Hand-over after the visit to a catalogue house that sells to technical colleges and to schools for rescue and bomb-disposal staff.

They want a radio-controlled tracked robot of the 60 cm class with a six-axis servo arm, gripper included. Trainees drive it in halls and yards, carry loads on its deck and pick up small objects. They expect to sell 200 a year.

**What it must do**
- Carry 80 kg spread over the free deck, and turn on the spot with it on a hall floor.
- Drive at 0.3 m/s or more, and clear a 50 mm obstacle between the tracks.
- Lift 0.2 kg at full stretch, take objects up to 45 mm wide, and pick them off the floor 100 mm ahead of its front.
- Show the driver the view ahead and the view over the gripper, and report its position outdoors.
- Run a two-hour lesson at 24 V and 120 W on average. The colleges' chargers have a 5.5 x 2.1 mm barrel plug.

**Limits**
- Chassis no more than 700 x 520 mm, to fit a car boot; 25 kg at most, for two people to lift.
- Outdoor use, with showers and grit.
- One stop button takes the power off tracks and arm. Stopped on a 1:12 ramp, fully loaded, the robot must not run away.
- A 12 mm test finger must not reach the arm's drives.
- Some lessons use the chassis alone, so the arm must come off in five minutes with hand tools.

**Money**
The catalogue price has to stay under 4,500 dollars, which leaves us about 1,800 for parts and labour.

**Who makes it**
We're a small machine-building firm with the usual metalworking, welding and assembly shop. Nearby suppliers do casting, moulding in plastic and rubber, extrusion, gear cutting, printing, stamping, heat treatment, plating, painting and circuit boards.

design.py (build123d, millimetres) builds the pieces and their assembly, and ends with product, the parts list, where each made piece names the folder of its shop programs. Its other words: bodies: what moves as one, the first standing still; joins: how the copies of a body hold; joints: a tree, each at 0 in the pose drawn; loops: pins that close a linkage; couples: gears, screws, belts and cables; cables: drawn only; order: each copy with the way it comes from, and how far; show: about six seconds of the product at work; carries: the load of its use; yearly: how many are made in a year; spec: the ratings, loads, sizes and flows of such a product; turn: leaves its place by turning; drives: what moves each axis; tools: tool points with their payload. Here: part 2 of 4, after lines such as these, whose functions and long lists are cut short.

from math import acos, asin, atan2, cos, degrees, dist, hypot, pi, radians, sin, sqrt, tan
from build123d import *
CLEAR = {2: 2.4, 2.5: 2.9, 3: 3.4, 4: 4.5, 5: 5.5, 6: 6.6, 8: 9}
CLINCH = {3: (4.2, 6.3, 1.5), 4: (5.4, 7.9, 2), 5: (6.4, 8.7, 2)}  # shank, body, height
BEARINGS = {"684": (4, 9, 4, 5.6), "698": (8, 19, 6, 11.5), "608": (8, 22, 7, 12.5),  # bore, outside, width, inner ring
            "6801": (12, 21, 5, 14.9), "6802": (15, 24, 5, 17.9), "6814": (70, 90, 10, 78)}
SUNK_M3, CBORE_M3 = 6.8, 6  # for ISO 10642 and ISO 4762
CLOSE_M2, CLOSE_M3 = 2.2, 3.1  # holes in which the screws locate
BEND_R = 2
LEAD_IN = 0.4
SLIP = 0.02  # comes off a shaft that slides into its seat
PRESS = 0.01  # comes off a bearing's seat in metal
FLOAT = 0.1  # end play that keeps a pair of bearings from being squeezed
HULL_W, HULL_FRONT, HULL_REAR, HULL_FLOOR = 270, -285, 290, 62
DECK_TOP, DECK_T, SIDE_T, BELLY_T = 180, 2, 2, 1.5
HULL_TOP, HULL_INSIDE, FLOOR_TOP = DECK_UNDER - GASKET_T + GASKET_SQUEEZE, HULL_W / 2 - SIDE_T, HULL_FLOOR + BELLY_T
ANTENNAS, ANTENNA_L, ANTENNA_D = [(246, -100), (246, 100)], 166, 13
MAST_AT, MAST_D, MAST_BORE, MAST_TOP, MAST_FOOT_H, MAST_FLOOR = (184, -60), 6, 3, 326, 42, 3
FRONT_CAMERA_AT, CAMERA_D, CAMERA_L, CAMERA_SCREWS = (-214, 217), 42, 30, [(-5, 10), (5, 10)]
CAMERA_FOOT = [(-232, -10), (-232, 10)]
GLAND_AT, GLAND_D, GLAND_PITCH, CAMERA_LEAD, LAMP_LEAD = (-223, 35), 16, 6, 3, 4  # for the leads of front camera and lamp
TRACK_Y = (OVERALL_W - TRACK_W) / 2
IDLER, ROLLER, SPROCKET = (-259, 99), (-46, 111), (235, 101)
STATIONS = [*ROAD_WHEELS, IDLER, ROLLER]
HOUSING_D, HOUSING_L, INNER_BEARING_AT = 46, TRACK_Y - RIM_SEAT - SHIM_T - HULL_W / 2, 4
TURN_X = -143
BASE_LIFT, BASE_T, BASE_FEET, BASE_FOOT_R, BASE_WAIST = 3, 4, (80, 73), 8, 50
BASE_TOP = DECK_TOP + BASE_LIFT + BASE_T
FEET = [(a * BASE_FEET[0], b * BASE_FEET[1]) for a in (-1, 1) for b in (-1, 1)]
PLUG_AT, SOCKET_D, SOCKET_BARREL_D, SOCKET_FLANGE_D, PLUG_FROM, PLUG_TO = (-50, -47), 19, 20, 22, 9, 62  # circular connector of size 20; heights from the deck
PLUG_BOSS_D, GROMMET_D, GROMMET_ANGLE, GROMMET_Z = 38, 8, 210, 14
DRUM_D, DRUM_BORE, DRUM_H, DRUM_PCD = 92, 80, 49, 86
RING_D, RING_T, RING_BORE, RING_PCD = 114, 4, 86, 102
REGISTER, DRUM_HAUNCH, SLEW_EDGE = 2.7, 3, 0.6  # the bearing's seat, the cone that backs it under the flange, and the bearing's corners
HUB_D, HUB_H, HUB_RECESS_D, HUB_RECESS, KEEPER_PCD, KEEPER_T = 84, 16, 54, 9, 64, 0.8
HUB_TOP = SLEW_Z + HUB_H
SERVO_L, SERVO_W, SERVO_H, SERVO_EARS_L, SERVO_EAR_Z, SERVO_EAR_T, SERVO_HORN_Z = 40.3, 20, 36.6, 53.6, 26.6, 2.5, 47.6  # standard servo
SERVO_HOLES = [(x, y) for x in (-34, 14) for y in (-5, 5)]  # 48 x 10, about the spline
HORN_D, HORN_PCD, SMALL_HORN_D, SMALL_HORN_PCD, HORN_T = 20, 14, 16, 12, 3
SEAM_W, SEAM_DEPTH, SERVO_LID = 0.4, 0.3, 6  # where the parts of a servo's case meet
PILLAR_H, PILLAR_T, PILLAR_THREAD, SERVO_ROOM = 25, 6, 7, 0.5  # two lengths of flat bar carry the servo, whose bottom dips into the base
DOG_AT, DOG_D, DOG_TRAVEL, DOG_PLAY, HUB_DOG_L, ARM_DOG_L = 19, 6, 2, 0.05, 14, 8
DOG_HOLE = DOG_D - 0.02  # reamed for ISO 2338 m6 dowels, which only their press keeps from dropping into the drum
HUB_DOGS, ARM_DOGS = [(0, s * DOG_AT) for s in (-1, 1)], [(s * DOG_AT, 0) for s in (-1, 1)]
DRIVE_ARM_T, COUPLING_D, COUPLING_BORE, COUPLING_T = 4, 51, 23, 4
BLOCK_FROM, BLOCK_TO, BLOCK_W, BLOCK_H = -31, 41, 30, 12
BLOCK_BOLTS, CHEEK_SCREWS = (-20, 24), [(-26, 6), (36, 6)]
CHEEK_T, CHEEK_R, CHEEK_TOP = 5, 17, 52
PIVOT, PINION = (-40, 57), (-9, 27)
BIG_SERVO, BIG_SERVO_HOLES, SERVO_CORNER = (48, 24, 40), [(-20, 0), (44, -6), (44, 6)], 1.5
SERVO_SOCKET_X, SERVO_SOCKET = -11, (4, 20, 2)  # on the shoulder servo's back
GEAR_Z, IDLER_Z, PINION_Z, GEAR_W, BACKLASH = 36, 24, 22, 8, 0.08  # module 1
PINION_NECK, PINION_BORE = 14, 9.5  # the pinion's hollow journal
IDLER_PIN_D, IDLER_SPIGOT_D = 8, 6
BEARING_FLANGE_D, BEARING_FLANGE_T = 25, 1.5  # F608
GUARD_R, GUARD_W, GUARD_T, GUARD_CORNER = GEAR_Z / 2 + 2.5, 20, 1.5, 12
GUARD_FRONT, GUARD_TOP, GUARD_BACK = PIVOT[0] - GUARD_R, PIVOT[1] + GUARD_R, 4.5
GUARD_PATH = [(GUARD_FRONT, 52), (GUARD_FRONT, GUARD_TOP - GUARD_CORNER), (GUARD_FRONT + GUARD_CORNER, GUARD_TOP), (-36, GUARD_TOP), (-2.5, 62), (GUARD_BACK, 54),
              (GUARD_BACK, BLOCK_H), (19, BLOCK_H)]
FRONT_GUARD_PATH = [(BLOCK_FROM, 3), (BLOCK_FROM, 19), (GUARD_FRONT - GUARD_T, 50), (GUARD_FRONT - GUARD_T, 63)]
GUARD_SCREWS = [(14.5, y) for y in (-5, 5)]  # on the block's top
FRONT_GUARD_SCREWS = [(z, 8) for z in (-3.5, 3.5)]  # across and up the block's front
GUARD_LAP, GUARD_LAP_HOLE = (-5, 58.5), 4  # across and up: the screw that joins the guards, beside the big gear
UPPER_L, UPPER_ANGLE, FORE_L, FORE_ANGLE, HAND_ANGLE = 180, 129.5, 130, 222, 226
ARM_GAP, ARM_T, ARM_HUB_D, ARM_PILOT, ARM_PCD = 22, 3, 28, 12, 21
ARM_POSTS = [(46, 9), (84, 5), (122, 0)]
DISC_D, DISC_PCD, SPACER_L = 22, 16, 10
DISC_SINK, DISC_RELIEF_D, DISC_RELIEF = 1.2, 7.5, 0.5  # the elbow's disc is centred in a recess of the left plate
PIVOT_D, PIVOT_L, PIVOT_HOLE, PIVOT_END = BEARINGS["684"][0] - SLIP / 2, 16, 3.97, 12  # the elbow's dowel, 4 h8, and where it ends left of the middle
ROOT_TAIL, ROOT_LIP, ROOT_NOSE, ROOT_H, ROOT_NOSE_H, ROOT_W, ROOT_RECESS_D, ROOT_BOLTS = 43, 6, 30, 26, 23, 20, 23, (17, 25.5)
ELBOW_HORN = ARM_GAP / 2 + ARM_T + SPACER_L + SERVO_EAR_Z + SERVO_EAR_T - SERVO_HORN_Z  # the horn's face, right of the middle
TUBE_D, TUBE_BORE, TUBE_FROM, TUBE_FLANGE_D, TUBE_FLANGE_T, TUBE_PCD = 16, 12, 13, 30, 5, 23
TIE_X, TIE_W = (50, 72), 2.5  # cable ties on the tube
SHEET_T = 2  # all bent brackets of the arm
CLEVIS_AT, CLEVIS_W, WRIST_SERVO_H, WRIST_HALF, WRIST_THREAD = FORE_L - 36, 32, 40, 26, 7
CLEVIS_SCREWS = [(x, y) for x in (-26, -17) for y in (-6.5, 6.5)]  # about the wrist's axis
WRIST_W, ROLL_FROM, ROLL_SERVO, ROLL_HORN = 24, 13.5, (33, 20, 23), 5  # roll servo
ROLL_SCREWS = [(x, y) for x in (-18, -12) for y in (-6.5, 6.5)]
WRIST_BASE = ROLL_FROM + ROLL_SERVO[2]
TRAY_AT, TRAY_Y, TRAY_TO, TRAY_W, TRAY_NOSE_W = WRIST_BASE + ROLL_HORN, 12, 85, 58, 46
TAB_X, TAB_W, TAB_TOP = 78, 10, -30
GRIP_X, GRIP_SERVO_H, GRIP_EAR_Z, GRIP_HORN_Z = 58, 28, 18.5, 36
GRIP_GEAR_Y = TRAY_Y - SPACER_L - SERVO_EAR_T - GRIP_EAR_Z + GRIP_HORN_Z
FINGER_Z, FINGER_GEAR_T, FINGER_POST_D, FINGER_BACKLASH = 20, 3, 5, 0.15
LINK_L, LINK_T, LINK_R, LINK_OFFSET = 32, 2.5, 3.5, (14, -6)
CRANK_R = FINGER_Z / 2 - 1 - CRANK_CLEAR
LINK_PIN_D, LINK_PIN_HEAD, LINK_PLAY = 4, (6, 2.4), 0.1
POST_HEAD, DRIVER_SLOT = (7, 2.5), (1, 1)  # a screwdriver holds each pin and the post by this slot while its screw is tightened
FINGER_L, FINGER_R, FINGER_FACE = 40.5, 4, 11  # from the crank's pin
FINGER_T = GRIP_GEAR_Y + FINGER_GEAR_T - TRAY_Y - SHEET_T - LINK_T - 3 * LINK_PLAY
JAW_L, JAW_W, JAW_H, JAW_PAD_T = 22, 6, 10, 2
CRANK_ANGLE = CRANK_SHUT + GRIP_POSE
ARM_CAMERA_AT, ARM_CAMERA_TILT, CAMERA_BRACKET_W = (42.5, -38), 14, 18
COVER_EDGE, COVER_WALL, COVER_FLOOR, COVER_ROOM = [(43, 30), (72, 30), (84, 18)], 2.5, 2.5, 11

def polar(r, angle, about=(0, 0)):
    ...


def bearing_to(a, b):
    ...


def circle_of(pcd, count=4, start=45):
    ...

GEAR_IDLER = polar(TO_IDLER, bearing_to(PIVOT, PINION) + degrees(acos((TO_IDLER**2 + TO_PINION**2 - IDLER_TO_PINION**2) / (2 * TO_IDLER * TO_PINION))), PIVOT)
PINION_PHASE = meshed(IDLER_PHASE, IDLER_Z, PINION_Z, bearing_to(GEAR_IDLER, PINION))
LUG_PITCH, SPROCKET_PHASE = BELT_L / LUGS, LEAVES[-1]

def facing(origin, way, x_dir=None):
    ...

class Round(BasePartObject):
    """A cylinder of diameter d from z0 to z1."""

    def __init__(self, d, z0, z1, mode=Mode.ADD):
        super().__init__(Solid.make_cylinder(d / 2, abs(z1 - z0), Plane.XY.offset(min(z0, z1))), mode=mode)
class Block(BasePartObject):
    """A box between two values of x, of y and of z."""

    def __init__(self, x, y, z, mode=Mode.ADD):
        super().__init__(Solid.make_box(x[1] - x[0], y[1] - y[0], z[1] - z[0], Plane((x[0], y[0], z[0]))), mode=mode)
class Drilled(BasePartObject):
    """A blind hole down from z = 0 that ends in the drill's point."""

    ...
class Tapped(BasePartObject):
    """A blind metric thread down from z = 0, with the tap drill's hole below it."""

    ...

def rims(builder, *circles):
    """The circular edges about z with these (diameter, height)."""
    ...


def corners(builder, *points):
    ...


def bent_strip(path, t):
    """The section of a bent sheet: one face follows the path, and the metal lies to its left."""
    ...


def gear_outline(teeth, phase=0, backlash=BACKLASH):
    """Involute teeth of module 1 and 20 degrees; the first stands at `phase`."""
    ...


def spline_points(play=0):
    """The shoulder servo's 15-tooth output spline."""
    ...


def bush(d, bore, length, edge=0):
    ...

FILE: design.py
SMA_D, SMA_PITCH, SMA_FLANGE = 6.35, 0.706, 4  # SMA thread, 1/4-36 UNS


def make_antenna_socket():
    """An SMA bulkhead; the deck's top is at z = 0."""
    with BuildPart() as p:
        Round(SMA_D, -9, SMA_FLANGE + 6)
        with BuildSketch():
            RegularPolygon(11 / 2, 6, major_radius=False)
        extrude(amount=SMA_FLANGE)
    return p.part


def make_antenna():
    with BuildPart() as p:
        Round(ANTENNA_D - 1, 0, 24)
        Round(SMA_D, 0, 7, Mode.SUBTRACT)
        Round(ANTENNA_D - 2.5, 24, 26)
        Round(ANTENNA_D, 26, 60)
        Round(ANTENNA_D - 2, 60, 61.5)
        with Locations((0, 0, 61.5)):
            Cone(ANTENNA_D / 2, ANTENNA_D / 2 - 1, ANTENNA_L - 61.5, align=(Align.CENTER, Align.CENTER, Align.MIN))
        fillet(p.edges().sort_by(Axis.Z)[-1], 4)
    return p.part


MAST_FOOT_D, MAST_SCREW_Z = 16, 8
MAST_THREAD, MAST_STUD, MAST_RELIEF, MAST_LEAD_HOLE = 10, 10, (8.5, 2), 3.5
MAST_SEAL_BORE, MAST_SEAL_T = 10.7, 1.5  # bonded seal for M10, between foot and deck


def make_mast_foot():
    """Its M10 x 1 stud passes the deck, whose top is at z = 0, and its neck centres the seal. The tube is bedded in epoxy up to the socket's mouth, which keeps rain
    from the hull and from the tube's bare end. The receiver's lead is threaded through it before its crimped contacts go into their plug."""
    with BuildPart() as p:
        Round(MAST_THREAD, -MAST_STUD, -MAST_RELIEF[1])
        Round(MAST_RELIEF[0], -MAST_RELIEF[1], 0)
        Round(MAST_THREAD, 0, MAST_SEAL_T)
        Round(MAST_FOOT_D, MAST_SEAL_T, 28)
        Round(12, 28, MAST_FOOT_H)
        chamfer(rims(p, (MAST_FOOT_D, 28), (12, MAST_FOOT_H)), 1.5)
        chamfer(rims(p, (MAST_THREAD, -MAST_STUD)), 0.8)
        Hole(MAST_LEAD_HOLE / 2)
        with Locations((0, 0, MAST_FOOT_H)):
            Drilled(MAST_D + 0.1, MAST_FOOT_H - MAST_FLOOR)
        with Locations(facing((0, 0, MAST_SCREW_Z), (0, -1, 0))):
            Round(3, 0, MAST_FOOT_D / 2, Mode.SUBTRACT)
    return p.part


def make_mast_tube():
    return bush(MAST_D, MAST_BORE, MAST_TOP - DECK_TOP - MAST_FLOOR)


def make_mast_head():
    """A positioning receiver with a socket for the tube, whose top is at z = 0."""
    with BuildPart() as p:
        with BuildSketch() as outline:
            RectangleRounded(36, 22, 4)
        extrude(amount=13)
        fillet(p.edges().group_by(Axis.Z)[-1] + p.edges().group_by(Axis.Z)[0], 1.5)
        add(seams(outline.sketch, 9), mode=Mode.SUBTRACT)
        Cone(4.25, 5.25, 12, align=(Align.CENTER, Align.CENTER, Align.MAX))
        Round(MAST_D + 0.1, -12, 0, Mode.SUBTRACT)
    return p.part


def make_led():
    with BuildPart() as p:
        Block((-1.5, 1.5), (-0.25, 0.25), (-4, 0))
        Round(3.8, 0, 1)
        Round(3, 1, 5.2)
        fillet(rims(p, (3, 5.2)), 1.4)
    return p.part


def make_camera():
    """It looks along z from its back face; two M3 holes lie below the lead."""
    with BuildPart() as p:
        with BuildSketch() as outline:
            Circle(CAMERA_D / 2)
        extrude(amount=CAMERA_L)
        fillet(p.edges().filter_by(GeomType.CIRCLE), 2)
        add(seams(outline.sketch, 3), mode=Mode.SUBTRACT)
        Round(CAMERA_D - 8, CAMERA_L - 2, CAMERA_L, Mode.SUBTRACT)
        Round(14, CAMERA_L - 2, CAMERA_L - 0.5)
        Round(9, CAMERA_L - 1.5, CAMERA_L, Mode.SUBTRACT)
        Round(7, -4, 0)
        with Locations(CAMERA_SCREWS):
            Round(3, 0, 6, Mode.SUBTRACT)
    return p.part


def make_front_camera_bracket():
    """x from the camera's back face, z from the deck"""
    high = FRONT_CAMERA_AT[1] - DECK_TOP
    with BuildPart() as p:
        extrude(Plane.XZ * bent_strip([(-26, 0), (SHEET_T, 0), (SHEET_T, high - 5)], SHEET_T), amount=17, both=True)
        with Locations([(x - FRONT_CAMERA_AT[0], y) for x, y in CAMERA_FOOT]):
            Hole(CLEAR[4] / 2)
        with Locations([facing((0, y, high - down), (1, 0, 0)) for y, down in CAMERA_SCREWS]):
            Hole(CLEAR[3] / 2)
    return p.part


def make_grommet():
    """Sits in the drum's wall, whose outside is at z = 0"""
    wall = (DRUM_D - DRUM_BORE) / 2 + 0.3
    with BuildPart() as p:
        Round(GROMMET_D, -wall, 0)
        Round(GROMMET_D + 3, 0, 1.5)
        Round(GROMMET_D + 1.5, -wall - 1.5, -wall)
        Hole(4 / 2)
    return p.part


def make_blanking_plug():
    """Keeps rain from the spare hole; the deck's top is at z = 0."""
    with BuildPart() as p:
        Round(10.2, -DECK_T, 0)
        Round(12.5, 0, 1)
        Round(11.5, -DECK_T - 1.5, -DECK_T)
    return p.part


SOCKET_THREAD, SOCKET_TOP = 8, 16


def make_arm_socket():
    """The deck's top is at z = 0."""
    with BuildPart() as p:
        Round(SOCKET_D, -SOCKET_THREAD, 0)
        Round(SOCKET_FLANGE_D, 0, 2.5)
        Round(SOCKET_BARREL_D, 2.5, SOCKET_TOP)
    return p.part


def make_arm_plug():
    """Coupling nut, shell, cable clamp and boot; z from the deck's top."""
    with BuildPart() as p:
        Round(23, PLUG_FROM, 20)
        Round(18, 20, 37)
        Round(22, 37, 42)
        with Locations((0, 0, 42)):
            Cone(9, 6.5, PLUG_TO - 42, align=(Align.CENTER, Align.CENTER, Align.MIN))
        Round(SOCKET_BARREL_D, PLUG_FROM, SOCKET_TOP, Mode.SUBTRACT)
    return p.part


def make_gland():
    """M16 x 1.5; its seal has a hole for each of the two leads. The deck's top is at z = 0"""
    with BuildPart() as p:
        Round(GLAND_D, -8, 5.5)
        with BuildSketch():
            RegularPolygon(19 / 2, 6, major_radius=False)
        extrude(amount=3.5)
        Round(20, 5.5, 16)
        with Locations((0, 0, 16)):
            Cone(20 / 2, GLAND_D / 2, 6, align=(Align.CENTER, Align.CENTER, Align.MIN))
        for s, lead in ((-1, CAMERA_LEAD), (1, LAMP_LEAD)):
            with Locations((0, s * GLAND_PITCH / 2)):
                Hole(lead / 2)
    return p.part


# ================================================================ servos: the spline is the z axis, the case's bottom is at z = 0 and its tail points to -x
def seams(outline, *heights):
    """The grooves round a case of this outline."""
    with BuildPart() as p:
        with BuildSketch(*(Plane.XY.offset(z) for z in heights)):
            add(outline)
            offset(outline, -SEAM_DEPTH, mode=Mode.SUBTRACT)
        extrude(amount=SEAM_W)
    return p.part


def servo_case(length, width, height, nose, ears=None, holes=(), dome=0, spindle=6):
    """ears: (length over them, height of their underside, thickness)."""
    middle = nose - length / 2
    with BuildPart() as p:
        with BuildSketch() as outline:
            with Locations((middle, 0)):
                RectangleRounded(length, width, SERVO_CORNER)
        extrude(amount=height)
        chamfer(p.edges().group_by(Axis.Z)[0], 0.8)
        add(seams(outline.sketch, SERVO_LID, (ears[1] if ears else height) - SERVO_LID), mode=Mode.SUBTRACT)
        if ears:
            with BuildSketch(Plane.XY.offset(ears[1])):
                with Locations((middle, 0)):
                    RectangleRounded(ears[0], width - 1.5, 1)
                with Locations(holes):
                    Circle(3.6 / 2, mode=Mode.SUBTRACT)
            extrude(amount=ears[2])
        if dome:
            Round(13, height, height + dome)
        Round(spindle + 0.1, height - 8, height + dome, Mode.SUBTRACT)
        with Locations([(middle + a * (length / 2 - 3), b * (width / 2 - 3)) for a in (-1, 1) for b in (-1, 1)]):
            Round(3.4, 0, 0.8, Mode.SUBTRACT)
    return p.part


def servo_output(case_top, horn_top, d, pcd, screw, dome=0, centre_screw=False):
    """Spindle and disc horn, with four tapped holes."""
    with BuildPart() as p:
        Round(6, case_top - 7.9, horn_top)
        Round(8, case_top + dome + 0.3, horn_top)
        Round(d, horn_top - HORN_T, horn_top)
        with Locations(circle_of(pcd, start=0 if screw == 3 else 45)):
            Round(screw, horn_top - HORN_T, horn_top, Mode.SUBTRACT)
        if centre_screw:
            Round(3, horn_top - 6, horn_top, Mode.SUBTRACT)
    return p.part


def make_standard_servo():
    return servo_case(SERVO_L, SERVO_W, SERVO_H, SERVO_L / 2 - 10, (SERVO_EARS_L, SERVO_EAR_Z, SERVO_EAR_T), SERVO_HOLES, 2.5)


def make_standard_horn():
    return servo_output(SERVO_H, SERVO_HORN_Z, HORN_D, HORN_PCD, 3, 2.5)


BIG_EAR_Z, BIG_EAR_T = 28, 3
BIG_SERVO_Z = BLOCK_W / 2 + CHEEK_T + BIG_EAR_T + BIG_EAR_Z  # its bottom, left of the middle


def make_shoulder_servo():
    length, width, height = BIG_SERVO
    return servo_case(length, width, height, width / 2, (72, BIG_EAR_Z, BIG_EAR_T), [(-x, y) for x, y in BIG_SERVO_HOLES], 1.5, 8)


def make_servo_socket():
    """Two sockets end to end on the shoulder servo's back, which is at z = 0; each has a lead."""
    width, length, height = SERVO_SOCKET
    with BuildPart() as p:
        Block((-width / 2, width / 2), (-length / 2, length / 2), (-height, 0))
        with Locations((0, -length / 4, -height), (0, length / 4, -height)):
            Box(width - 1.4, length / 2 - 2, height, mode=Mode.SUBTRACT)
    return p.part


def make_shoulder_spindle():
    seat, end = BIG_SERVO_Z - GEAR_W, BIG_SERVO_Z - 0.5
    with BuildPart() as p:
        Round(8, BIG_SERVO[2] - 7.9, seat)
        Round(11, BIG_SERVO[2] + 1.8, seat)
        with BuildSketch(Plane.XY.offset(seat)):
            Polygon(*spline_points(0.04), align=None)
        extrude(amount=end - seat)
        Round(4, end - 9, end, Mode.SUBTRACT)
    return p.part


def make_wrist_servo():
    """A dual-shaft servo without ears: a steel stub on its bottom lies in line with the spline."""
    with BuildPart() as p:
        with BuildSketch() as outline:
            with Locations((-10, 0)):
                RectangleRounded(40, SERVO_W, 3)
        extrude(amount=WRIST_SERVO_H)
        add(seams(outline.sketch, 2 * SERVO_LID, WRIST_SERVO_H - 2 * SERVO_LID), mode=Mode.SUBTRACT)
        stub = WRIST_HALF - WRIST_SERVO_H / 2
        Round(5.4, BEARINGS["684"][2] - stub, 0)
        Round(BEARINGS["684"][0] - SLIP / 2, -stub, 0)
        Round(2, -stub, 0, Mode.SUBTRACT)
        Round(6.1, WRIST_SERVO_H - 8, WRIST_SERVO_H, Mode.SUBTRACT)
        with Locations(CLEVIS_SCREWS):
            Round(2.5, 0, WRIST_THREAD, Mode.SUBTRACT)
            Round(2.5, WRIST_SERVO_H - WRIST_THREAD, WRIST_SERVO_H, Mode.SUBTRACT)
    return p.part


def make_wrist_horn():
    return servo_output(WRIST_SERVO_H, WRIST_SERVO_H / 2 + WRIST_HALF, HORN_D, HORN_PCD, 3, centre_screw=True)


def make_roll_servo():
    with BuildPart() as p:
        add(servo_case(*ROLL_SERVO, 9.5))
        with Locations(ROLL_SCREWS):
            Round(2, ROLL_SERVO[2] - 5, ROLL_SERVO[2], Mode.SUBTRACT)
    return p.part


def make_roll_horn():
    return servo_output(ROLL_SERVO[2], ROLL_SERVO[2] + ROLL_HORN, SMALL_HORN_D, SMALL_HORN_PCD, 2)


def make_gripper_servo():
    return servo_case(SERVO_L, SERVO_W, GRIP_SERVO_H, SERVO_L / 2 - 10, (SERVO_EARS_L, GRIP_EAR_Z, SERVO_EAR_T), SERVO_HOLES, 2)


def make_gripper_horn():
    return servo_output(GRIP_SERVO_H, GRIP_HORN_Z, SMALL_HORN_D, SMALL_HORN_PCD, 2, 2)


# ================================================================ turntable and shoulder
DRUM_SCREWS, RING_SCREWS, DRUM_THREAD = circle_of(DRUM_PCD, start=60), circle_of(RING_PCD, 6, 0), 8
PILLAR_X, PILLAR_Y = (sorted(set(values)) for values in zip(*SERVO_HOLES))
GROMMET_PLACE = facing((*polar(DRUM_D / 2, GROMMET_ANGLE), GROMMET_Z), (*polar(1, GROMMET_ANGLE), 0))


def make_base_cross():
    """Four flat feet with hollow sides between them; one leg widens round the deck's socket, over which it lifts off."""
    with BuildPart() as p:
        with BuildSketch() as plate:
            with BuildLine():
                feet = [FEET[k] for k in (3, 1, 0, 2)]
                for k, (foot, following) in enumerate(zip(feet, feet[1:] + feet[:1])):
                    out, onward = bearing_to((0, 0), foot), bearing_to((0, 0), following)
                    CenterArc(foot, BASE_FOOT_R, out - 62, 124)
                    ThreePointArc(polar(BASE_FOOT_R, out + 62, foot), polar(BASE_WAIST, 90 * (k + 1)), polar(BASE_FOOT_R, onward - 62, following))
            make_face()
            with Locations(PLUG_AT):
                Circle(PLUG_BOSS_D / 2)
            fillet([v for v in plate.vertices() if abs(dist((v.X, v.Y), PLUG_AT) - PLUG_BOSS_D / 2) < 1e-3 and abs(v.Y - PLUG_AT[1]) > 1e-3], 10)
            with Locations((sum(PILLAR_X) / 2, 0)):
                RectangleRounded(SERVO_L + 2 * SERVO_ROOM, SERVO_W + 2 * SERVO_ROOM, SERVO_CORNER + SERVO_ROOM, mode=Mode.SUBTRACT)
        extrude(amount=BASE_T, dir=(0, 0, 1))
        for d, places in ((CLEAR[4], FEET), (CLEAR[3], DRUM_SCREWS + SERVO_HOLES), (SOCKET_FLANGE_D + 1, [PLUG_AT])):
            with Locations(places):
                Hole(d / 2)
    return p.part


def make_servo_pillar():
    """Stands under one ear of the turntable's servo, broadside to its torque"""
    with BuildPart() as p:
        Box(PILLAR_T, SERVO_W, PILLAR_H, align=(Align.CENTER, Align.CENTER, Align.MIN))
        with Locations([facing((0, y, z), (0, 0, out)) for y in PILLAR_Y for z, out in ((0, -1), (PILLAR_H, 1))]):
            Tapped(3, PILLAR_THREAD)
    return p.part


def make_drum():
    outside = BEARINGS["6814"][1] + SLIP
    with BuildPart() as p:
        Round(DRUM_D, 0, DRUM_H)
        Round(RING_D, DRUM_H - RING_T, DRUM_H)
        chamfer(rims(p, (DRUM_D, DRUM_H - RING_T)), DRUM_HAUNCH)
        with Locations((0, 0, DRUM_H)):
            CounterBoreHole(DRUM_BORE / 2, outside / 2, REGISTER)
        chamfer(rims(p, (RING_D, DRUM_H), (RING_D, DRUM_H - RING_T), (DRUM_D, 0), (outside, DRUM_H)), 0.3)
        with Locations(RING_SCREWS):
            Hole(3 / 2)
        with Locations([facing((x, y, 0), (0, 0, -1)) for x, y in DRUM_SCREWS]):
            Tapped(3, DRUM_THREAD)
        with Locations(GROMMET_PLACE):
            Hole(GROMMET_D / 2, DRUM_D - DRUM_BORE)
    return p.part


def make_clamp_ring():
    """Presses the bearing's outer ring into the drum's seat, which alone centres it."""
    with BuildPart() as p:
        Round(RING_D, 0, RING_T)
        Hole(RING_BORE / 2)
        chamfer(rims(p, (RING_D, 0), (RING_D, RING_T)), 0.3)
        with Locations(RING_SCREWS):
            Hole(CLEAR[3] / 2)
    return p.part


HUB_HOLE, KEEPERS, KEEPER_THREAD = 6, circle_of(KEEPER_PCD, start=0), 7


def make_turntable_hub():
    """Pressed into the bearing's inner ring and kept there by four washers; the two dowels that drive it hang into its recess"""
    bore, _, width, inner = BEARINGS["6814"]
    with BuildPart() as p:
        Round(bore + 2 * PRESS, 0, width)
        Round(inner - 2, width, width + 1)
        Round(HUB_D, width + 1, HUB_H)
        Round(HUB_RECESS_D, 0, HUB_RECESS, Mode.SUBTRACT)
        Hole(HUB_HOLE / 2)
        chamfer(rims(p, (bore + 2 * PRESS, 0), (HUB_D, HUB_H)), 0.5)
        with Locations(HUB_DOGS):
            Hole(DOG_HOLE / 2)
        with Locations([(x, 0) for x in BLOCK_BOLTS]):
            Hole(4 / 2)
        with Locations([facing((x, y, 0), (0, 0, -1)) for x, y in KEEPERS]):
            Tapped(3, KEEPER_THREAD)
    return p.part


def make_drive_arm():
    """On the turntable's horn, with a dowel pressed flush into each end"""
    with BuildPart() as p:
        with BuildSketch() as plate:
            Circle(HORN_D / 2 + 1.5)
            SlotCenterToCenter(2 * DOG_AT, DOG_D + 7)
            fillet([v for v in plate.vertices() if 1 < abs(v.X) < HORN_D / 2], 4)
        extrude(amount=DRIVE_ARM_T)
        for d, places in ((CLOSE_M3, circle_of(HORN_PCD, start=0)), (DOG_HOLE, ARM_DOGS)):
            with Locations(places):
                Hole(d / 2)
    return p.part


def dog_slots(stock=0):
    with BuildSketch() as slots:
        with PolarLocations(DOG_AT, len(HUB_DOGS + ARM_DOGS)):
            SlotCenterToCenter(DOG_TRAVEL, DOG_D + DOG_PLAY - 2 * stock)
    return slots.sketch


def make_coupling_disc():
    """Lies on the drive arm and slides along both pairs of dowels, so the servo's axis and height need not match the bearing's"""
    with BuildPart() as p:
        with BuildSketch():
            Circle(COUPLING_D / 2)
            Circle(COUPLING_BORE / 2, mode=Mode.SUBTRACT)
            add(dog_slots(), mode=Mode.SUBTRACT)
        extrude(amount=COUPLING_T)
    return p.part


BLOCK_THREAD, BLOCK_FRONT_THREAD = 7, 6


def guard_face(x, points):
    """Places across and up an upright face of the shoulder that looks forward."""
    return [facing((x, up, z), (-1, 0, 0)) for z, up in points]


def make_shoulder_block():
    """Spaces the cheeks and bolts them to the hub"""
    with BuildPart() as p:
        Block((BLOCK_FROM, BLOCK_TO), (-BLOCK_W / 2, BLOCK_W / 2), (0, BLOCK_H))
        with Locations([(x, 0) for x in BLOCK_BOLTS]):
            Hole(CLEAR[4] / 2)
        with Locations([facing((x, s * BLOCK_W / 2, z), (0, s, 0)) for x, z in CHEEK_SCREWS for s in (-1, 1)]):
            Tapped(3, BLOCK_THREAD)
        with Locations([(x, y, BLOCK_H) for x, y in GUARD_SCREWS]):
            Tapped(3, BLOCK_THREAD)
        with Locations([facing((BLOCK_FROM, y, z), (-1, 0, 0)) for y, z in FRONT_GUARD_SCREWS]):
            Tapped(3, BLOCK_FRONT_THREAD)
    return p.part


def make_gear_guard():
    """Rises from the block behind the gears and arches over them, between the arm's plates, to the front of the big one"""
    with BuildPart() as p:
        extrude(bent_strip(GUARD_PATH, GUARD_T), amount=GUARD_W / 2, both=True)
        with Locations([facing((x, BLOCK_H, -y), (0, 1, 0)) for x, y in GUARD_SCREWS]):
            Hole(CLEAR[3] / 2, GUARD_T)
        with Locations(guard_face(GUARD_FRONT, [GUARD_LAP])):
            Hole(CLINCH[3][0] / 2, GUARD_T)
    return p.part


def make_front_guard():
    """Shuts the mouth between the block's front and the gear guard, on which it laps: fingers and leads stay out of the gears"""
    with BuildPart() as p:
        extrude(bent_strip(FRONT_GUARD_PATH, GUARD_T), amount=GUARD_W / 2, both=True)
        with Locations(guard_face(BLOCK_FROM, FRONT_GUARD_SCREWS)):
            Hole(CLEAR[3] / 2, GUARD_T)
        with Locations(guard_face(GUARD_FRONT - GUARD_T, [GUARD_LAP])):
            Hole(GUARD_LAP_HOLE / 2, GUARD_T)
    return p.part


CHEEK_FACE, CHEEK_SEAT, PINION_SEAT = BLOCK_W / 2 + CHEEK_T, BEARINGS["608"][1] - PRESS, BEARINGS["6801"][1] - PRESS
BIG_SERVO_SCREWS = [(PINION[0] + x, PINION[1] + y) for x, y in BIG_SERVO_HOLES]


def cheek():
    """A plate of the shoulder bracket, which carries one of the upper arm's bearings."""
    knee, throat = (6, CHEEK_TOP), (BLOCK_FROM, BLOCK_H)
    upper = bearing_to(PIVOT, knee) + degrees(acos(CHEEK_R / dist(PIVOT, knee)))
    lower = bearing_to(PIVOT, throat) - degrees(acos(CHEEK_R / dist(PIVOT, throat)))
    outline = [throat, (BLOCK_FROM, 0), (BLOCK_TO, 0), (BLOCK_TO, CHEEK_TOP - 11), (BLOCK_TO - 11, CHEEK_TOP), knee]
    with BuildPart() as p:
        with BuildSketch() as plate:
            with BuildLine():
                Polyline(polar(CHEEK_R, lower, PIVOT), *outline, polar(CHEEK_R, upper, PIVOT))
                CenterArc(PIVOT, CHEEK_R, upper, (lower - upper) % 360)
            make_face()
            fillet(corners(plate, throat, *outline[3:]), 8)
        extrude(amount=CHEEK_T, dir=(0, 0, 1))
        for d, places in ((CHEEK_SEAT, [PIVOT]), (IDLER_SPIGOT_D, [GEAR_IDLER]), (CLEAR[3], CHEEK_SCREWS)):
            with Locations(places):
                Hole(d / 2)
    return p.part


def make_right_cheek():
    """Also carries the bearing on the pinion's journal"""
    with BuildPart() as p:
        add(cheek())
        with Locations(PINION):
            Hole(PINION_SEAT / 2)
    return p.part


def servo_window(stock=0):
    length, width, _ = BIG_SERVO
    with BuildSketch() as window:
        with Locations((PINION[0] + (length - width) / 2, PINION[1])):
            RectangleRounded(length + 0.1 - 2 * stock, width + 0.1 - 2 * stock, SERVO_CORNER)
    return window.sketch


def make_left_cheek():
    """Its milled window locates the shoulder servo's case, and three screws hold the ears."""
    with BuildPart() as p:
        add(cheek())
        extrude(servo_window(), amount=CHEEK_T, mode=Mode.SUBTRACT)
        with Locations(BIG_SERVO_SCREWS):
            Hole(3 / 2)
    return p.part


GEAR_SHOULDER = BLOCK_W / 2 + CHEEK_T + FLOAT + BEARING_FLANGE_T - BEARINGS["608"][2]
GEAR_END, GEAR_THREAD, GEAR_HUB_THREAD = GEAR_SHOULDER + BEARINGS["608"][2] - 0.5, 10, 6


def make_shoulder_gear():
    """Gear, hub and journals in one: the upper arm's plates are screwed to the hub's faces"""
    journal = BEARINGS["608"][0] - SLIP / 2
    with BuildPart() as p:
        Round(ARM_HUB_D, -ARM_GAP / 2, ARM_GAP / 2)
        Round(ARM_PILOT - 2 * SLIP, -GEAR_SHOULDER, GEAR_SHOULDER)
        Round(journal, -GEAR_END, GEAR_END)
        chamfer(rims(p, *((d, s * z) for s in (-1, 1) for d, z in ((journal, GEAR_END), (ARM_PILOT - 2 * SLIP, GEAR_SHOULDER)))), LEAD_IN)
        extrude(gear_outline(GEAR_Z), amount=GEAR_W, dir=(0, 0, 1))
        with Locations([facing((0, 0, s * GEAR_END), (0, 0, s)) for s in (-1, 1)]):
            Tapped(5, GEAR_THREAD)
        with Locations([facing((x, y, s * ARM_GAP / 2), (0, 0, s)) for x, y in circle_of(ARM_PCD) for s in (-1, 1)]):
            Tapped(3, GEAR_HUB_THREAD)
    return p.part


IDLER_HALF = BLOCK_W / 2 - 0.2


def make_idler_gear():
    """Bronze, with a long hub that runs on its pin between the cheeks"""
    with BuildPart() as p:
        Round(12, -IDLER_HALF, IDLER_HALF)
        extrude(gear_outline(IDLER_Z), amount=GEAR_W, dir=(0, 0, 1))
        Hole(IDLER_PIN_D / 2)
    return p.part


PIN_END, PIN_THREAD = BLOCK_W / 2 + CHEEK_T - 0.5, 9


def make_idler_pin():
    with BuildPart() as p:
        Round(IDLER_PIN_D - 0.04, -BLOCK_W / 2, BLOCK_W / 2)
        Round(IDLER_SPIGOT_D - SLIP, -PIN_END, PIN_END)
        chamfer(rims(p, *((d, s * z) for s in (-1, 1) for d, z in ((IDLER_SPIGOT_D - SLIP, PIN_END), (IDLER_PIN_D - 0.04, BLOCK_W / 2)))), 0.3)
        with Locations([facing((0, 0, s * PIN_END), (0, 0, s)) for s in (-1, 1)]):
            Tapped(4, PIN_THREAD)
    return p.part


def make_pinion():
    """Broached for the servo's spline. Its hollow journal runs in the right cheek, so it is carried at both ends"""
    journal = BEARINGS["6801"][0] - 1.5 * SLIP  # room for the retaining compound
    with BuildPart() as p:
        Round(PINION_NECK, FLOAT - BLOCK_W / 2, 0)
        Round(journal, -CHEEK_FACE, 0)
        Round(PINION_BORE, -CHEEK_FACE, 0, Mode.SUBTRACT)
        chamfer(rims(p, (journal, -CHEEK_FACE)), LEAD_IN)
        extrude(gear_outline(PINION_Z), amount=GEAR_W, dir=(0, 0, 1))
        with BuildSketch():
            Polygon(*spline_points(), align=None)
        extrude(amount=GEAR_W, mode=Mode.SUBTRACT)
    return p.part


# ================================================================ upper arm, forearm, wrist, gripper
ELBOW_SERVO_SCREWS = [(UPPER_L + x, y) for x, y in SERVO_HOLES]
DISC_SCREWS = circle_of(DISC_PCD, start=0)
ELBOW_DISC_SCREWS = [(UPPER_L + x, y) for x, y in DISC_SCREWS]

def arm_outline():
    """The upper arm: a long cranked plate with a belly ahead of the shoulder."""
    points = [((-17, -12), 14), ((6, -18), 14), ((32, -7), 40), ((52, -7), 200), ((150, -14), 100), ((UPPER_L + 19, -16), 12), ((UPPER_L + 19, 15), 12), ((UPPER_L - 8, 15), 15),
              ((UPPER_L - 20, 9), 20), ((145, 10), 100), ((53, 24), 100), ((16, 34), 8), ((2, 27), 30), ((-17, 9), 14)]
    with BuildSketch() as outline:
        Polygon(*(point for point, _ in points), align=None)
        for point, radius in points:
            fillet(corners(outline, point), radius)
        Circle(ARM_PILOT / 2, mode=Mode.SUBTRACT)
        with Locations(ARM_POSTS):
            Circle(CLEAR[3] / 2, mode=Mode.SUBTRACT)
    return outline.sketch


def make_left_arm_plate():
    """Its inner face, at z = 0, is bored for the elbow's disc and relieved for the bearing's inner ring."""
    with BuildPart() as p:
        extrude(arm_outline(), amount=ARM_T, dir=(0, 0, 1))
        with Locations([(x, y, ARM_T) for x, y in circle_of(ARM_PCD)]):
            CounterSinkHole(CLEAR[3] / 2, SUNK_M3 / 2, counter_sink_angle=90)
        with Locations(ELBOW_DISC_SCREWS):
            Hole(CLEAR[3] / 2)
        with Locations((UPPER_L, 0)):
            Round(DISC_D, 0, DISC_SINK, Mode.SUBTRACT)
            Round(DISC_RELIEF_D, 0, DISC_SINK + DISC_RELIEF, Mode.SUBTRACT)
    return p.part


def make_right_arm_plate():
    """Carries the elbow servo, whose horn reaches through it"""
    with BuildPart() as p:
        extrude(arm_outline(), amount=ARM_T, dir=(0, 0, 1))
        with Locations([facing((x, y, 0), (0, 0, -1)) for x, y in circle_of(ARM_PCD)]):
            CounterSinkHole(CLEAR[3] / 2, SUNK_M3 / 2, counter_sink_angle=90)
        with Locations(ELBOW_SERVO_SCREWS):
            Hole(3 / 2)
        with Locations((UPPER_L, 0)):
            Hole(HORN_D / 2 + 0.75)
    return p.part


DISC_SEAT = BEARINGS["684"][1] - PRESS


def make_pivot_disc():
    """Holds the bearing opposite a servo's horn; its rim runs true to the seat. The servo sets the joint's side play, so the bearing slides on its pivot"""
    width, rim = BEARINGS["684"][2], DISC_D - SLIP
    with BuildPart() as p:
        Round(rim, 0, width)
        Hole(DISC_SEAT / 2)
        chamfer(rims(p, (rim, 0), (rim, width), (DISC_SEAT, 0), (DISC_SEAT, width)), 0.3)
        with Locations(DISC_SCREWS):
            Hole(3 / 2)
    return p.part


ELBOW_DISC = ARM_GAP / 2 + DISC_SINK - BEARINGS["684"][2]  # its inner face, left of the middle
ROOT_FLOOR, ROOT_CBORE, HORN_SEAT = ELBOW_DISC - 0.7, 4.5, HORN_D + SLIP
ROOT_POCKET, ROOT_POCKET_X, ROOT_POCKET_DEPTH = (25, 20, 4.5), -27.5, 17
ROOT_PANEL, ROOT_PANEL_DEPTH = (24, 14, 4.5), 0.8  # sunk in the tail's left face
TUBE_SEAT = TUBE_FROM - 0.5


def root_outline():
    """Its upper edge runs on past the tail as a lip."""
    top, tip = -ROOT_H / 2, -ROOT_TAIL - ROOT_LIP
    upper = [(4, top), (10, -ROOT_NOSE_H / 2), (ROOT_NOSE, -ROOT_NOSE_H / 2)]
    lower, heel, hollow = [(x, -y) for x, y in upper], (-ROOT_TAIL, -top), (-ROOT_TAIL, top + 6)
    with BuildSketch() as outline:
        Polygon(*upper, *lower[::-1], heel, hollow, (tip, top + 1.5), (tip, top), align=None)
        fillet(corners(outline, heel, upper[2], lower[2]), 2)
        fillet(corners(outline, hollow, *upper[:2], *lower[:2]), 8)
    return outline.sketch


def make_forearm_root():
    """Turns on the elbow between the upper arm's plates. The horn's seat and the pivot's hole are one bore, so servo and bearing lie in line; the tail is pocketed from the right side."""
    with BuildPart() as p:
        extrude(root_outline(), amount=ROOT_W / 2, both=True)
        Round(ROOT_RECESS_D, ROOT_FLOOR, ROOT_W / 2, Mode.SUBTRACT)
        Round(HORN_SEAT, -ROOT_W / 2, -ELBOW_HORN, Mode.SUBTRACT)
        Hole(PIVOT_HOLE / 2)
        chamfer(rims(p, (HORN_SEAT, -ROOT_W / 2), (PIVOT_HOLE, ROOT_FLOOR)), LEAD_IN)
        with Locations([(x, y, ROOT_FLOOR) for x, y in circle_of(HORN_PCD, start=0)]):
            CounterBoreHole(CLEAR[3] / 2, CBORE_M3 / 2, ROOT_CBORE)
        with BuildSketch(Plane.XY.offset(-ROOT_W / 2)):
            with Locations((ROOT_POCKET_X, 0)):
                RectangleRounded(*ROOT_POCKET)
        extrude(amount=ROOT_POCKET_DEPTH, mode=Mode.SUBTRACT)
        with BuildSketch(Plane.XY.offset(ROOT_W / 2)):
            with Locations((ROOT_POCKET_X, 0)):
                RectangleRounded(*ROOT_PANEL)
        extrude(amount=-ROOT_PANEL_DEPTH, mode=Mode.SUBTRACT)
        with Locations(Plane.YZ):
            Round(TUBE_D, TUBE_SEAT, ROOT_NOSE, Mode.SUBTRACT)
        with Locations([facing((x, 0, 0), (0, 1, 0)) for x in ROOT_BOLTS]):
            Round(CLEAR[3], -ROOT_H / 2, 0, Mode.SUBTRACT)
            Round(3, 0, ROOT_H / 2, Mode.SUBTRACT)
    return p.part


def make_forearm_tube():
    """z along the forearm from the elbow."""
    with BuildPart() as p:
        Round(TUBE_D - 0.05, TUBE_FROM, CLEVIS_AT)
        Round(TUBE_FLANGE_D, CLEVIS_AT - TUBE_FLANGE_T, CLEVIS_AT)
        Round(TUBE_BORE, TUBE_FROM, CLEVIS_AT, Mode.SUBTRACT)
        chamfer(rims(p, (TUBE_D - 0.05, TUBE_FROM), (TUBE_FLANGE_D, CLEVIS_AT - TUBE_FLANGE_T)), 0.5)
        with Locations([(x, y, CLEVIS_AT) for x, y in circle_of(TUBE_PCD)]):
            Hole(3 / 2)
        with Locations([facing((0, 0, z), (1, 0, 0)) for z in ROOT_BOLTS]):
            Hole(CLOSE_M3 / 2)
    return p.part


def make_wrist_clevis():
    """Holds the wrist servo's tail on the forearm; x from the wrist's axis."""
    back, front, half = CLEVIS_AT - FORE_L, -13, WRIST_SERVO_H / 2 + SHEET_T
    with BuildPart() as p:
        extrude(Plane.XZ * bent_strip([(front, half), (back, half), (back, -half), (front, -half)], SHEET_T), amount=CLEVIS_W / 2, both=True)
        with BuildSketch():
            for s in (-1, 1):
                Polygon((-24, s * CLEVIS_W / 2), (-21, s * 11), (front, s * 11), (front, s * CLEVIS_W / 2), align=None)
        extrude(amount=half, both=True, mode=Mode.SUBTRACT)
        with Locations(CLEVIS_SCREWS):
            Hole(CLEAR[2.5] / 2)
        with Locations(Plane.YZ.offset(back)), Locations(circle_of(TUBE_PCD)):
            Hole(CLEAR[3] / 2, SHEET_T)
    return p.part


def make_wrist_bracket():
    """A U on the wrist's horn and pivot disc, with the roll servo inside its base."""
    half, base = WRIST_HALF + SHEET_T, WRIST_BASE + SHEET_T
    with BuildPart() as p:
        extrude(Plane.XZ * bent_strip([(-WRIST_W / 2, -half), (base, -half), (base, half), (-WRIST_W / 2, half)], SHEET_T), amount=WRIST_W / 2, both=True)
        with BuildSketch():
            SlotCenterPoint((base, 0), (0, 0), WRIST_W)
        extrude(amount=half, both=True, mode=Mode.INTERSECT)
        with Locations((0, 0), *circle_of(HORN_PCD, start=0)):
            Round(CLEAR[3], 0, half, Mode.SUBTRACT)
        with Locations(DISC_SCREWS):
            Round(CLEAR[3], -half, 0, Mode.SUBTRACT)
        Round(7, -half, 0, Mode.SUBTRACT)
        with Locations(Plane((base, 0, 0), (0, 0, 1), (1, 0, 0))):
            Hole(SMALL_HORN_D / 2 + 0.75, SHEET_T)
            with Locations(ROLL_SCREWS):
                Hole(CLEAR[2] / 2, SHEET_T)
    return p.part


GRIP_SERVO_SCREWS = [(GRIP_X + y, -FINGER_Z / 2 - x) for x, y in SERVO_HOLES]  # x, z on the tray
LINK_ROOTS = [(GRIP_X + LINK_OFFSET[0], s * (FINGER_Z / 2 + LINK_OFFSET[1])) for s in (-1, 1)]


def make_gripper_tray():
    """A tab on the roll horn, a plate for servo and fingers, and a slotted accessory tab on the left."""
    under, root, tab_z = TRAY_Y + SHEET_T, TRAY_AT + BEND_R + SHEET_T + 1, TRAY_NOSE_W / 2 + BEND_R + SHEET_T + 1
    half_plate = [(root, 14), (root, TRAY_W / 2), (GRIP_X + 9, TRAY_W / 2), (GRIP_X + 13, TRAY_NOSE_W / 2), (TRAY_TO, TRAY_NOSE_W / 2)]
    with BuildPart() as p:
        with BuildSketch(Plane.XZ.offset(-TRAY_Y)) as plate:
            Polygon(*((x, -z) for x, z in half_plate[1:]), *half_plate[:0:-1], align=None)
            fillet([v for v in plate.vertices() if abs(v.Y) > TRAY_NOSE_W / 2 + 1], 2)
            with Locations((GRIP_X, -FINGER_Z / 2)):
                Circle(SMALL_HORN_D / 2 + 0.5, mode=Mode.SUBTRACT)
            with Locations((GRIP_X, FINGER_Z / 2)):
                Circle(CLOSE_M3 / 2, mode=Mode.SUBTRACT)
            with Locations(LINK_ROOTS):
                Circle(CLOSE_M2 / 2, mode=Mode.SUBTRACT)
            with Locations(GRIP_SERVO_SCREWS):
                Circle(CLEAR[3] / 2, mode=Mode.SUBTRACT)
        extrude(amount=-SHEET_T)
        extrude(bent_strip([(root, under), (TRAY_AT, under), (TRAY_AT, -9)], SHEET_T), amount=half_plate[0][1], both=True)
        extrude(Plane.YZ.offset(TAB_X) * bent_strip([(under, TRAY_NOSE_W / 2), (under, tab_z), (TAB_TOP, tab_z)], SHEET_T), amount=TAB_W / 2, both=True)
        with BuildSketch():
            with Locations((TAB_X, TAB_TOP + 14)):
                SlotOverall(22, 4, rotation=90)
        extrude(amount=tab_z, mode=Mode.SUBTRACT)
        with Locations(Plane.YZ.offset(TRAY_AT)), Locations(circle_of(SMALL_HORN_PCD)):
            Hole(CLEAR[2] / 2, SHEET_T)
    return p.part


def make_gear_cover():
    """Shuts the finger gears in under the tray; the cranks swing out through its open front and the windows in its sides"""
    under, (back, half) = TRAY_Y + SHEET_T, COVER_EDGE[0]
    bosses = [(x, z) for x, z in GRIP_SERVO_SCREWS if x < GRIP_X]
    with BuildPart() as p:
        with BuildSketch(Plane.XZ.offset(-under)):
            Polygon(*((x, -z) for x, z in COVER_EDGE), *COVER_EDGE[::-1], align=None)
            with Locations(bosses):
                Circle(CLEAR[3] / 2, mode=Mode.SUBTRACT)
        extrude(amount=-COVER_ROOM - COVER_FLOOR)
        with BuildSketch(Plane.XZ.offset(-under)):
            with Locations((back + COVER_WALL, 0)):
                RectangleRounded(TRAY_TO, 2 * (half - COVER_WALL), 3, align=(Align.MIN, Align.CENTER))
            with Locations([(x, z + (2 if z > 0 else -2)) for x, z in bosses]):
                SlotCenterToCenter(4, 6, rotation=90, mode=Mode.SUBTRACT)
        extrude(amount=-COVER_ROOM, mode=Mode.SUBTRACT)
        Block((GRIP_X, TRAY_TO), (GRIP_GEAR_Y + FINGER_GEAR_T - 1, under + COVER_ROOM), (-2 * half, 2 * half), Mode.SUBTRACT)
    return p.part


FINGER_SCREWS = circle_of(SMALL_HORN_PCD)
FINGER_HUB = GRIP_GEAR_Y - TRAY_Y - SHEET_T - 0.1


def make_drive_gear():
    """Clamped between the gripper servo's horn and its crank; the servo slides in its screw holes to set the backlash"""
    with BuildPart() as p:
        extrude(gear_outline(FINGER_Z, 0, FINGER_BACKLASH), amount=FINGER_GEAR_T, dir=(0, 0, 1))
        Hole(FINGER_POST_D / 2)
        with Locations(FINGER_SCREWS):
            Hole(CLOSE_M2 / 2)
    return p.part


def make_follower_gear():
    """Half a tooth on from the drive gear; it runs on the finger post"""
    with BuildPart() as p:
        extrude(gear_outline(FINGER_Z, 180 / FINGER_Z, FINGER_BACKLASH), amount=FINGER_GEAR_T, dir=(0, 0, 1))
        Round(8, -FINGER_HUB, 0)
        chamfer(rims(p, (8, 0)), 0.6)
        Hole(FINGER_POST_D / 2)
        with Locations(FINGER_SCREWS):
            Hole(2 / 2)
    return p.part


POST_L = FINGER_HUB + FINGER_GEAR_T + 0.2


def slotted_pin(d, length, head, screw):
    """A running shank under a slotted cheese head, tapped through for the screw that holds it on its end."""
    (across, high), (width, depth) = head, DRIVER_SLOT
    top = length + high
    with BuildPart() as p:
        Round(d - 0.04, 0, length)
        Round(across, length, top)
        Hole(screw / 2)
        chamfer(rims(p, (across, top)), 0.3)
        Block((-across, across), (-width / 2, width / 2), (top - depth, top), Mode.SUBTRACT)
    return p.part


def make_finger_post():
    """Screwed to the tray's underside; its head keeps the follower gear on"""
    return slotted_pin(FINGER_POST_D, POST_L, POST_HEAD, 3)


def make_finger_crank():
    """Screwed under a finger gear"""
    side = degrees(acos((CRANK_R - LINK_R) / LINK_L))
    with BuildPart() as p:
        with BuildSketch():
            with BuildLine():
                CenterArc((0, 0), CRANK_R, side, 360 - 2 * side)
                CenterArc((LINK_L, 0), LINK_R, -side, 2 * side)
                for s in (-1, 1):
                    Line(polar(CRANK_R, s * side), polar(LINK_R, s * side, (LINK_L, 0)))
            make_face()
        extrude(amount=LINK_T, dir=(0, 0, 1))
        for d, places in ((7.5, [(0, 0)]), (CLOSE_M2, FINGER_SCREWS), (LINK_PIN_D, [(LINK_L, 0)])):
            with Locations(places):
                Hole(d / 2)
    return p.part


def make_finger_link():
    """Swings between the tray and the finger"""
    with BuildPart() as p:
        with BuildSketch():
            SlotCenterPoint((LINK_L / 2, 0), (LINK_L, 0), 2 * LINK_R)
        extrude(amount=LINK_T)
        with Locations((0, 0), (LINK_L, 0)):
            Hole(LINK_PIN_D / 2)
    return p.part


LINK_PIN_L = LINK_T + 2 * LINK_PLAY


def make_link_pin():
    """Screwed on its end to tray or finger; its head keeps the link on. Put in with grease"""
    return slotted_pin(LINK_PIN_D, LINK_PIN_L, LINK_PIN_HEAD, 2)


def finger_outline():
    heel, tip = (LINK_OFFSET[0] - LINK_R, -FINGER_FACE), (FINGER_L, JAW_W - FINGER_FACE)
    inner = bearing_to((0, 0), heel) - degrees(acos(FINGER_R / hypot(*heel)))
    outer = bearing_to((0, 0), tip) + degrees(acos(FINGER_R / hypot(*tip)))
    with BuildSketch() as outline:
        with BuildLine():
            Polyline(polar(FINGER_R, inner), heel, (FINGER_L, -FINGER_FACE), tip, polar(FINGER_R, outer))
            CenterArc((0, 0), FINGER_R, outer, (inner - outer) % 360)
        make_face()
        fillet(corners(outline, heel, tip), 2)
    return outline.sketch


def make_finger():
    """A jaw with a tongue that lies between crank and link; x from the crank's pin, y away from the other finger, which is the same piece turned over."""
    with BuildPart() as p:
        extrude(finger_outline(), amount=JAW_H / 2, both=True)
        for z in ((-JAW_H / 2, -FINGER_T / 2), (FINGER_T / 2, JAW_H / 2)):
            Block((-FINGER_R, FINGER_L - JAW_L), (-FINGER_FACE, FINGER_R), z, Mode.SUBTRACT)
        with Locations((0, 0), LINK_OFFSET):
            Hole(CLOSE_M2 / 2)
    return p.part


def make_jaw_pad():
    """Rubber on the jaw's gripping face"""
    with BuildPart() as p:
        Box(JAW_L, JAW_H, JAW_PAD_T, align=(Align.CENTER, Align.CENTER, Align.MIN))
    return p.part


ARM_CAMERA_BACK = Plane((*ARM_CAMERA_AT, 0), (0, 0, -1), (*polar(1, -ARM_CAMERA_TILT), 0))


def make_arm_camera_bracket():
    """In the forearm's coordinates: a foot on the root, and a leg that leans back under the camera."""
    foot = -ROOT_NOSE_H / 2
    top = polar(5, 90 - ARM_CAMERA_TILT, ARM_CAMERA_AT)
    heel = (top[0] + (foot - top[1]) * tan(radians(ARM_CAMERA_TILT)), foot)
    with BuildPart() as p:
        extrude(bent_strip([top, heel, (ROOT_BOLTS[0] - 5, foot)], SHEET_T), amount=CAMERA_BRACKET_W / 2, both=True)
        with Locations([facing((x, foot, 0), (0, 1, 0)) for x in ROOT_BOLTS]):
            Hole(CLEAR[3] / 2, SHEET_T)
        with Locations(ARM_CAMERA_BACK), Locations(CAMERA_SCREWS):
            Hole(CLEAR[3] / 2, SHEET_T + 1)
    return p.part


# ================================================================ standard parts
HEADS = {  # diameter, height, key
    "ISO4762": {2: (3.8, 2, 1.5), 3: (5.5, 3, 2.5), 4: (7, 4, 3), 5: (8.5, 5, 4), 6: (10, 6, 5), 8: (13, 8, 6)},
    "ISO7380": {2.5: (4.7, 1.4, 1.5), 3: (5.7, 1.65, 2), 4: (7.6, 2.2, 2.5), 5: (9.5, 2.75, 3)},
    "ISO7380-2": {5: (9.5, 2.75, 3)},
    "ISO10642": {3: (6.72, 1.86, 2)},
    "ISO4026": {3: (3, 0, 1.5)}}
COLLARS = {5: (11.8, 1)}  # under the heads of ISO 7380-2


def make_screw(standard, d, length):
    across, high, key = HEADS[standard][d]
    top = high if standard.startswith(("ISO4762", "ISO7380")) else 0
    with BuildPart() as p:
        Round(d, -length, 0)
        chamfer(rims(p, (d, -length)), 0.1 * d)
        if standard == "ISO4762":
            Round(across, 0, high)
            chamfer(rims(p, (across, high)), 0.08 * d)
        elif standard.startswith("ISO7380"):
            with BuildSketch(Plane.XZ):
                with BuildLine():
                    Polyline((0.22 * across, high), (0, high), (0, 0), (across / 2, 0), (across / 2, 0.15 * high))
                    ThreePointArc((across / 2, 0.15 * high), (0.38 * across, 0.68 * high), (0.22 * across, high))
                make_face()
            revolve(axis=Axis.Z)
            if standard == "ISO7380-2":
                Round(COLLARS[d][0], 0, COLLARS[d][1])
        elif standard == "ISO10642":
            Cone(d / 2, across / 2, high, align=(Align.CENTER, Align.CENTER, Align.MAX))
        with BuildSketch(Plane.XY.offset(top)):
            RegularPolygon(key / 2, 6, major_radius=False)
        extrude(amount=-0.45 * d, mode=Mode.SUBTRACT)
    return p.part


def make_nut(d, flats, height, collar=0):
    with BuildPart() as p:
        with BuildSketch():
            RegularPolygon(flats / 2, 6, major_radius=False)
        extrude(amount=height)
        if collar:
            Round(flats - 0.5, height, height + collar)
        Hole(d / 2)
    return p.part


def make_clinch_nut(d):
    shank, body, height = CLINCH[d]
    with BuildPart() as p:
        Round(shank, -0.9, 0)
        Round(body, 0, height)
        Hole(d / 2)
    return p.part


def make_pin(d, length):
    with BuildPart() as p:
        Round(d, 0, length)
        chamfer(rims(p, (d, length)), LEAD_IN)
    return p.part


def make_cable_tie():
    """Drawn tight round the forearm's tube and the three leads that lie on it toward +x."""
    with BuildPart() as p:
        with BuildSketch():
            for grown, mode in ((1, Mode.ADD), (0, Mode.SUBTRACT)):
                tube, leads, apart = TUBE_D / 2 + grown, 6.5 + grown, 4.6
                leaves = degrees(acos((tube - leads) / apart))
                with BuildLine():
                    CenterArc((0, 0), tube, leaves, 360 - 2 * leaves)
                    CenterArc((apart, 0), leads, -leaves, 2 * leaves)
                    for s in (-1, 1):
                        Line(polar(tube, s * leaves), polar(leads, s * leaves, (apart, 0)))
                make_face(mode=mode)
        extrude(amount=TIE_W / 2, both=True)
        Block((11.4, 14.9), (-2, 2), (-2.2, 2.2))
    return p.part


def make_inner_ring(size, edge=0.2):
    bore, _, width, inner = BEARINGS[size]
    with BuildPart() as p:
        add(bush(inner, bore, width))
        chamfer(rims(p, (bore, 0), (bore, width)), edge)
    return p.part


def make_outer_ring(size, edge=0.3, flanged=False):
    """With its seals, which stand a little below the faces."""
    _, outside, width, inner = BEARINGS[size]
    seal = (outside + inner) / 2 + 1
    with BuildPart() as p:
        add(bush(outside, inner + 0.5, width, edge))
        if flanged:
            with Locations((0, 0, width - BEARING_FLANGE_T)):
                add(bush(BEARING_FLANGE_D, seal, BEARING_FLANGE_T))
        Round(seal, 0, 0.3, Mode.SUBTRACT)
        Round(seal, width - 0.3, width, Mode.SUBTRACT)
    return p.part


# ================================================================ where things sit
UP, DOWN = (0, 0, 1), (0, 0, -1)
FLIP = Rot(180, 0, 0)
SIDE_VIEW = Plane.XZ.location  # x along the hull, y up, z to the left
SIDES = (-1, 1)  # left, right


def lay(points, z=0, frame=Location(), over=False):
    """Places at these points of a frame, at one height; `over` turns them upside down."""
    return [frame * Pos(x, y, z) * (FLIP if over else Location()) for x, y in points]


def across(side, point, out, way=1, phase=0):
    """A place on one side of the hull, `out` from its middle, with z pointing outward (way 1) or inward."""
    return facing((point[0], side * out, point[1]), (0, side * way, 0), (cos(radians(phase)), 0, sin(radians(phase))))


WHEEL_PLACES = [across(s, station, TRACK_Y, way) for s in SIDES for station in STATIONS for way in (1, -1)]
DRIVES = [across(s, SPROCKET, HULL_W / 2) for s in SIDES]
SHAFTS = [across(s, SPROCKET, HULL_W / 2, phase=SPROCKET_PHASE) for s in SIDES]
SPROCKETS = [across(s, SPROCKET, TRACK_Y, phase=SPROCKET_PHASE) for s in SIDES]
DRIVE_BEARINGS = [drive * Pos(0, 0, z) for drive in DRIVES for z in (INNER_BEARING_AT, HOUSING_L - BEARINGS["6802"][2])]
TURN = Pos(TURN_X, 0, 0)
SHOULDER = SIDE_VIEW * Pos(TURN_X, HUB_TOP)
UPPER = SHOULDER * Pos(PIVOT) * Rot(0, 0, UPPER_ANGLE)
FORE = UPPER * Pos(UPPER_L, 0) * Rot(0, 0, FORE_ANGLE - UPPER_ANGLE)
WRIST = FORE * Pos(FORE_L, 0)
HAND = WRIST * Rot(0, 0, HAND_ANGLE - FORE_ANGLE)
TURN_SERVO = TURN * Pos(0, 0, BASE_TOP + PILLAR_H - SERVO_EAR_Z)
DRIVE_ARM = TURN_SERVO * Pos(0, 0, SERVO_HORN_Z)
SHOULDER_SERVO = SHOULDER * Pos(*PINION, BIG_SERVO_Z) * Rot(0, 180, 0)
PINION_PLACE = SHOULDER * Pos(PINION) * Rot(0, 0, PINION_PHASE)
ELBOW_SERVO = UPPER * Pos(UPPER_L, 0, -ELBOW_HORN - SERVO_HORN_Z)
ROLL = HAND * facing((ROLL_FROM, 0, 0), (1, 0, 0), UP)
GRIP_SERVO = HAND * facing((GRIP_X, GRIP_GEAR_Y - GRIP_HORN_Z, -FINGER_Z / 2), (0, 1, 0), DOWN)
# The gripper's frames have x ahead and z down, and come right before left; the right crank is the driven one.
GEAR_PLACES = {s: HAND * facing((GRIP_X, GRIP_GEAR_Y, -s * FINGER_Z / 2), (0, 1, 0), (1, 0, 0)) for s in (1, -1)}
RIGHT_CRANK, LEFT_CRANK = CRANKS = [place * Rot(0, 0, s * CRANK_ANGLE) for s, place in GEAR_PLACES.items()]
TRAY_UNDER = TRAY_Y + SHEET_T - GRIP_GEAR_Y
ROOT_PINS = [place * Pos(LINK_OFFSET[0], s * LINK_OFFSET[1], TRAY_UNDER) for s, place in GEAR_PLACES.items()]
LINKS = [pin * Pos(0, 0, LINK_PLAY) * Rot(0, 0, s * CRANK_ANGLE) for s, pin in zip(GEAR_PLACES, ROOT_PINS)]
KNUCKLES = [place * Pos(*polar(LINK_L, s * CRANK_ANGLE), TRAY_UNDER + LINK_PIN_L + FINGER_T / 2) for s, place in GEAR_PLACES.items()]
CRANK_PINS = [knuckle * Pos(0, 0, FINGER_T / 2) for knuckle in KNUCKLES]
TIP_PINS = [knuckle * Pos(LINK_OFFSET[0], s * LINK_OFFSET[1], -FINGER_T / 2) * FLIP for s, knuckle in zip(GEAR_PLACES, KNUCKLES)]
FINGERS = [KNUCKLES[0], KNUCKLES[1] * FLIP]
JAW_PADS = [finger * Pos(FINGER_L - JAW_L / 2, 0) * Plane.XZ.offset(FINGER_FACE).location for finger in FINGERS]
FRONT_CAMERA = facing((FRONT_CAMERA_AT[0], 0, FRONT_CAMERA_AT[1]), (-1, 0, 0), (0, 1, 0))
ARM_CAMERA = FORE * ARM_CAMERA_BACK.location
PIVOT_DISCS = [UPPER * Pos(UPPER_L, 0, ELBOW_DISC), HAND * Pos(0, 0, -WRIST_HALF)]
SHOULDER_BEARINGS = [SHOULDER * Pos(PIVOT) * turn * Pos(0, 0, GEAR_SHOULDER) for turn in (Location(), FLIP)]
ARM_PLUG = TURN * Pos(*PLUG_AT, DECK_TOP)
LEADS_ANGLE = -85  # where the leads lie on the forearm's tube
BATTERY_Z = FLOOR_TOP + BELLY_T
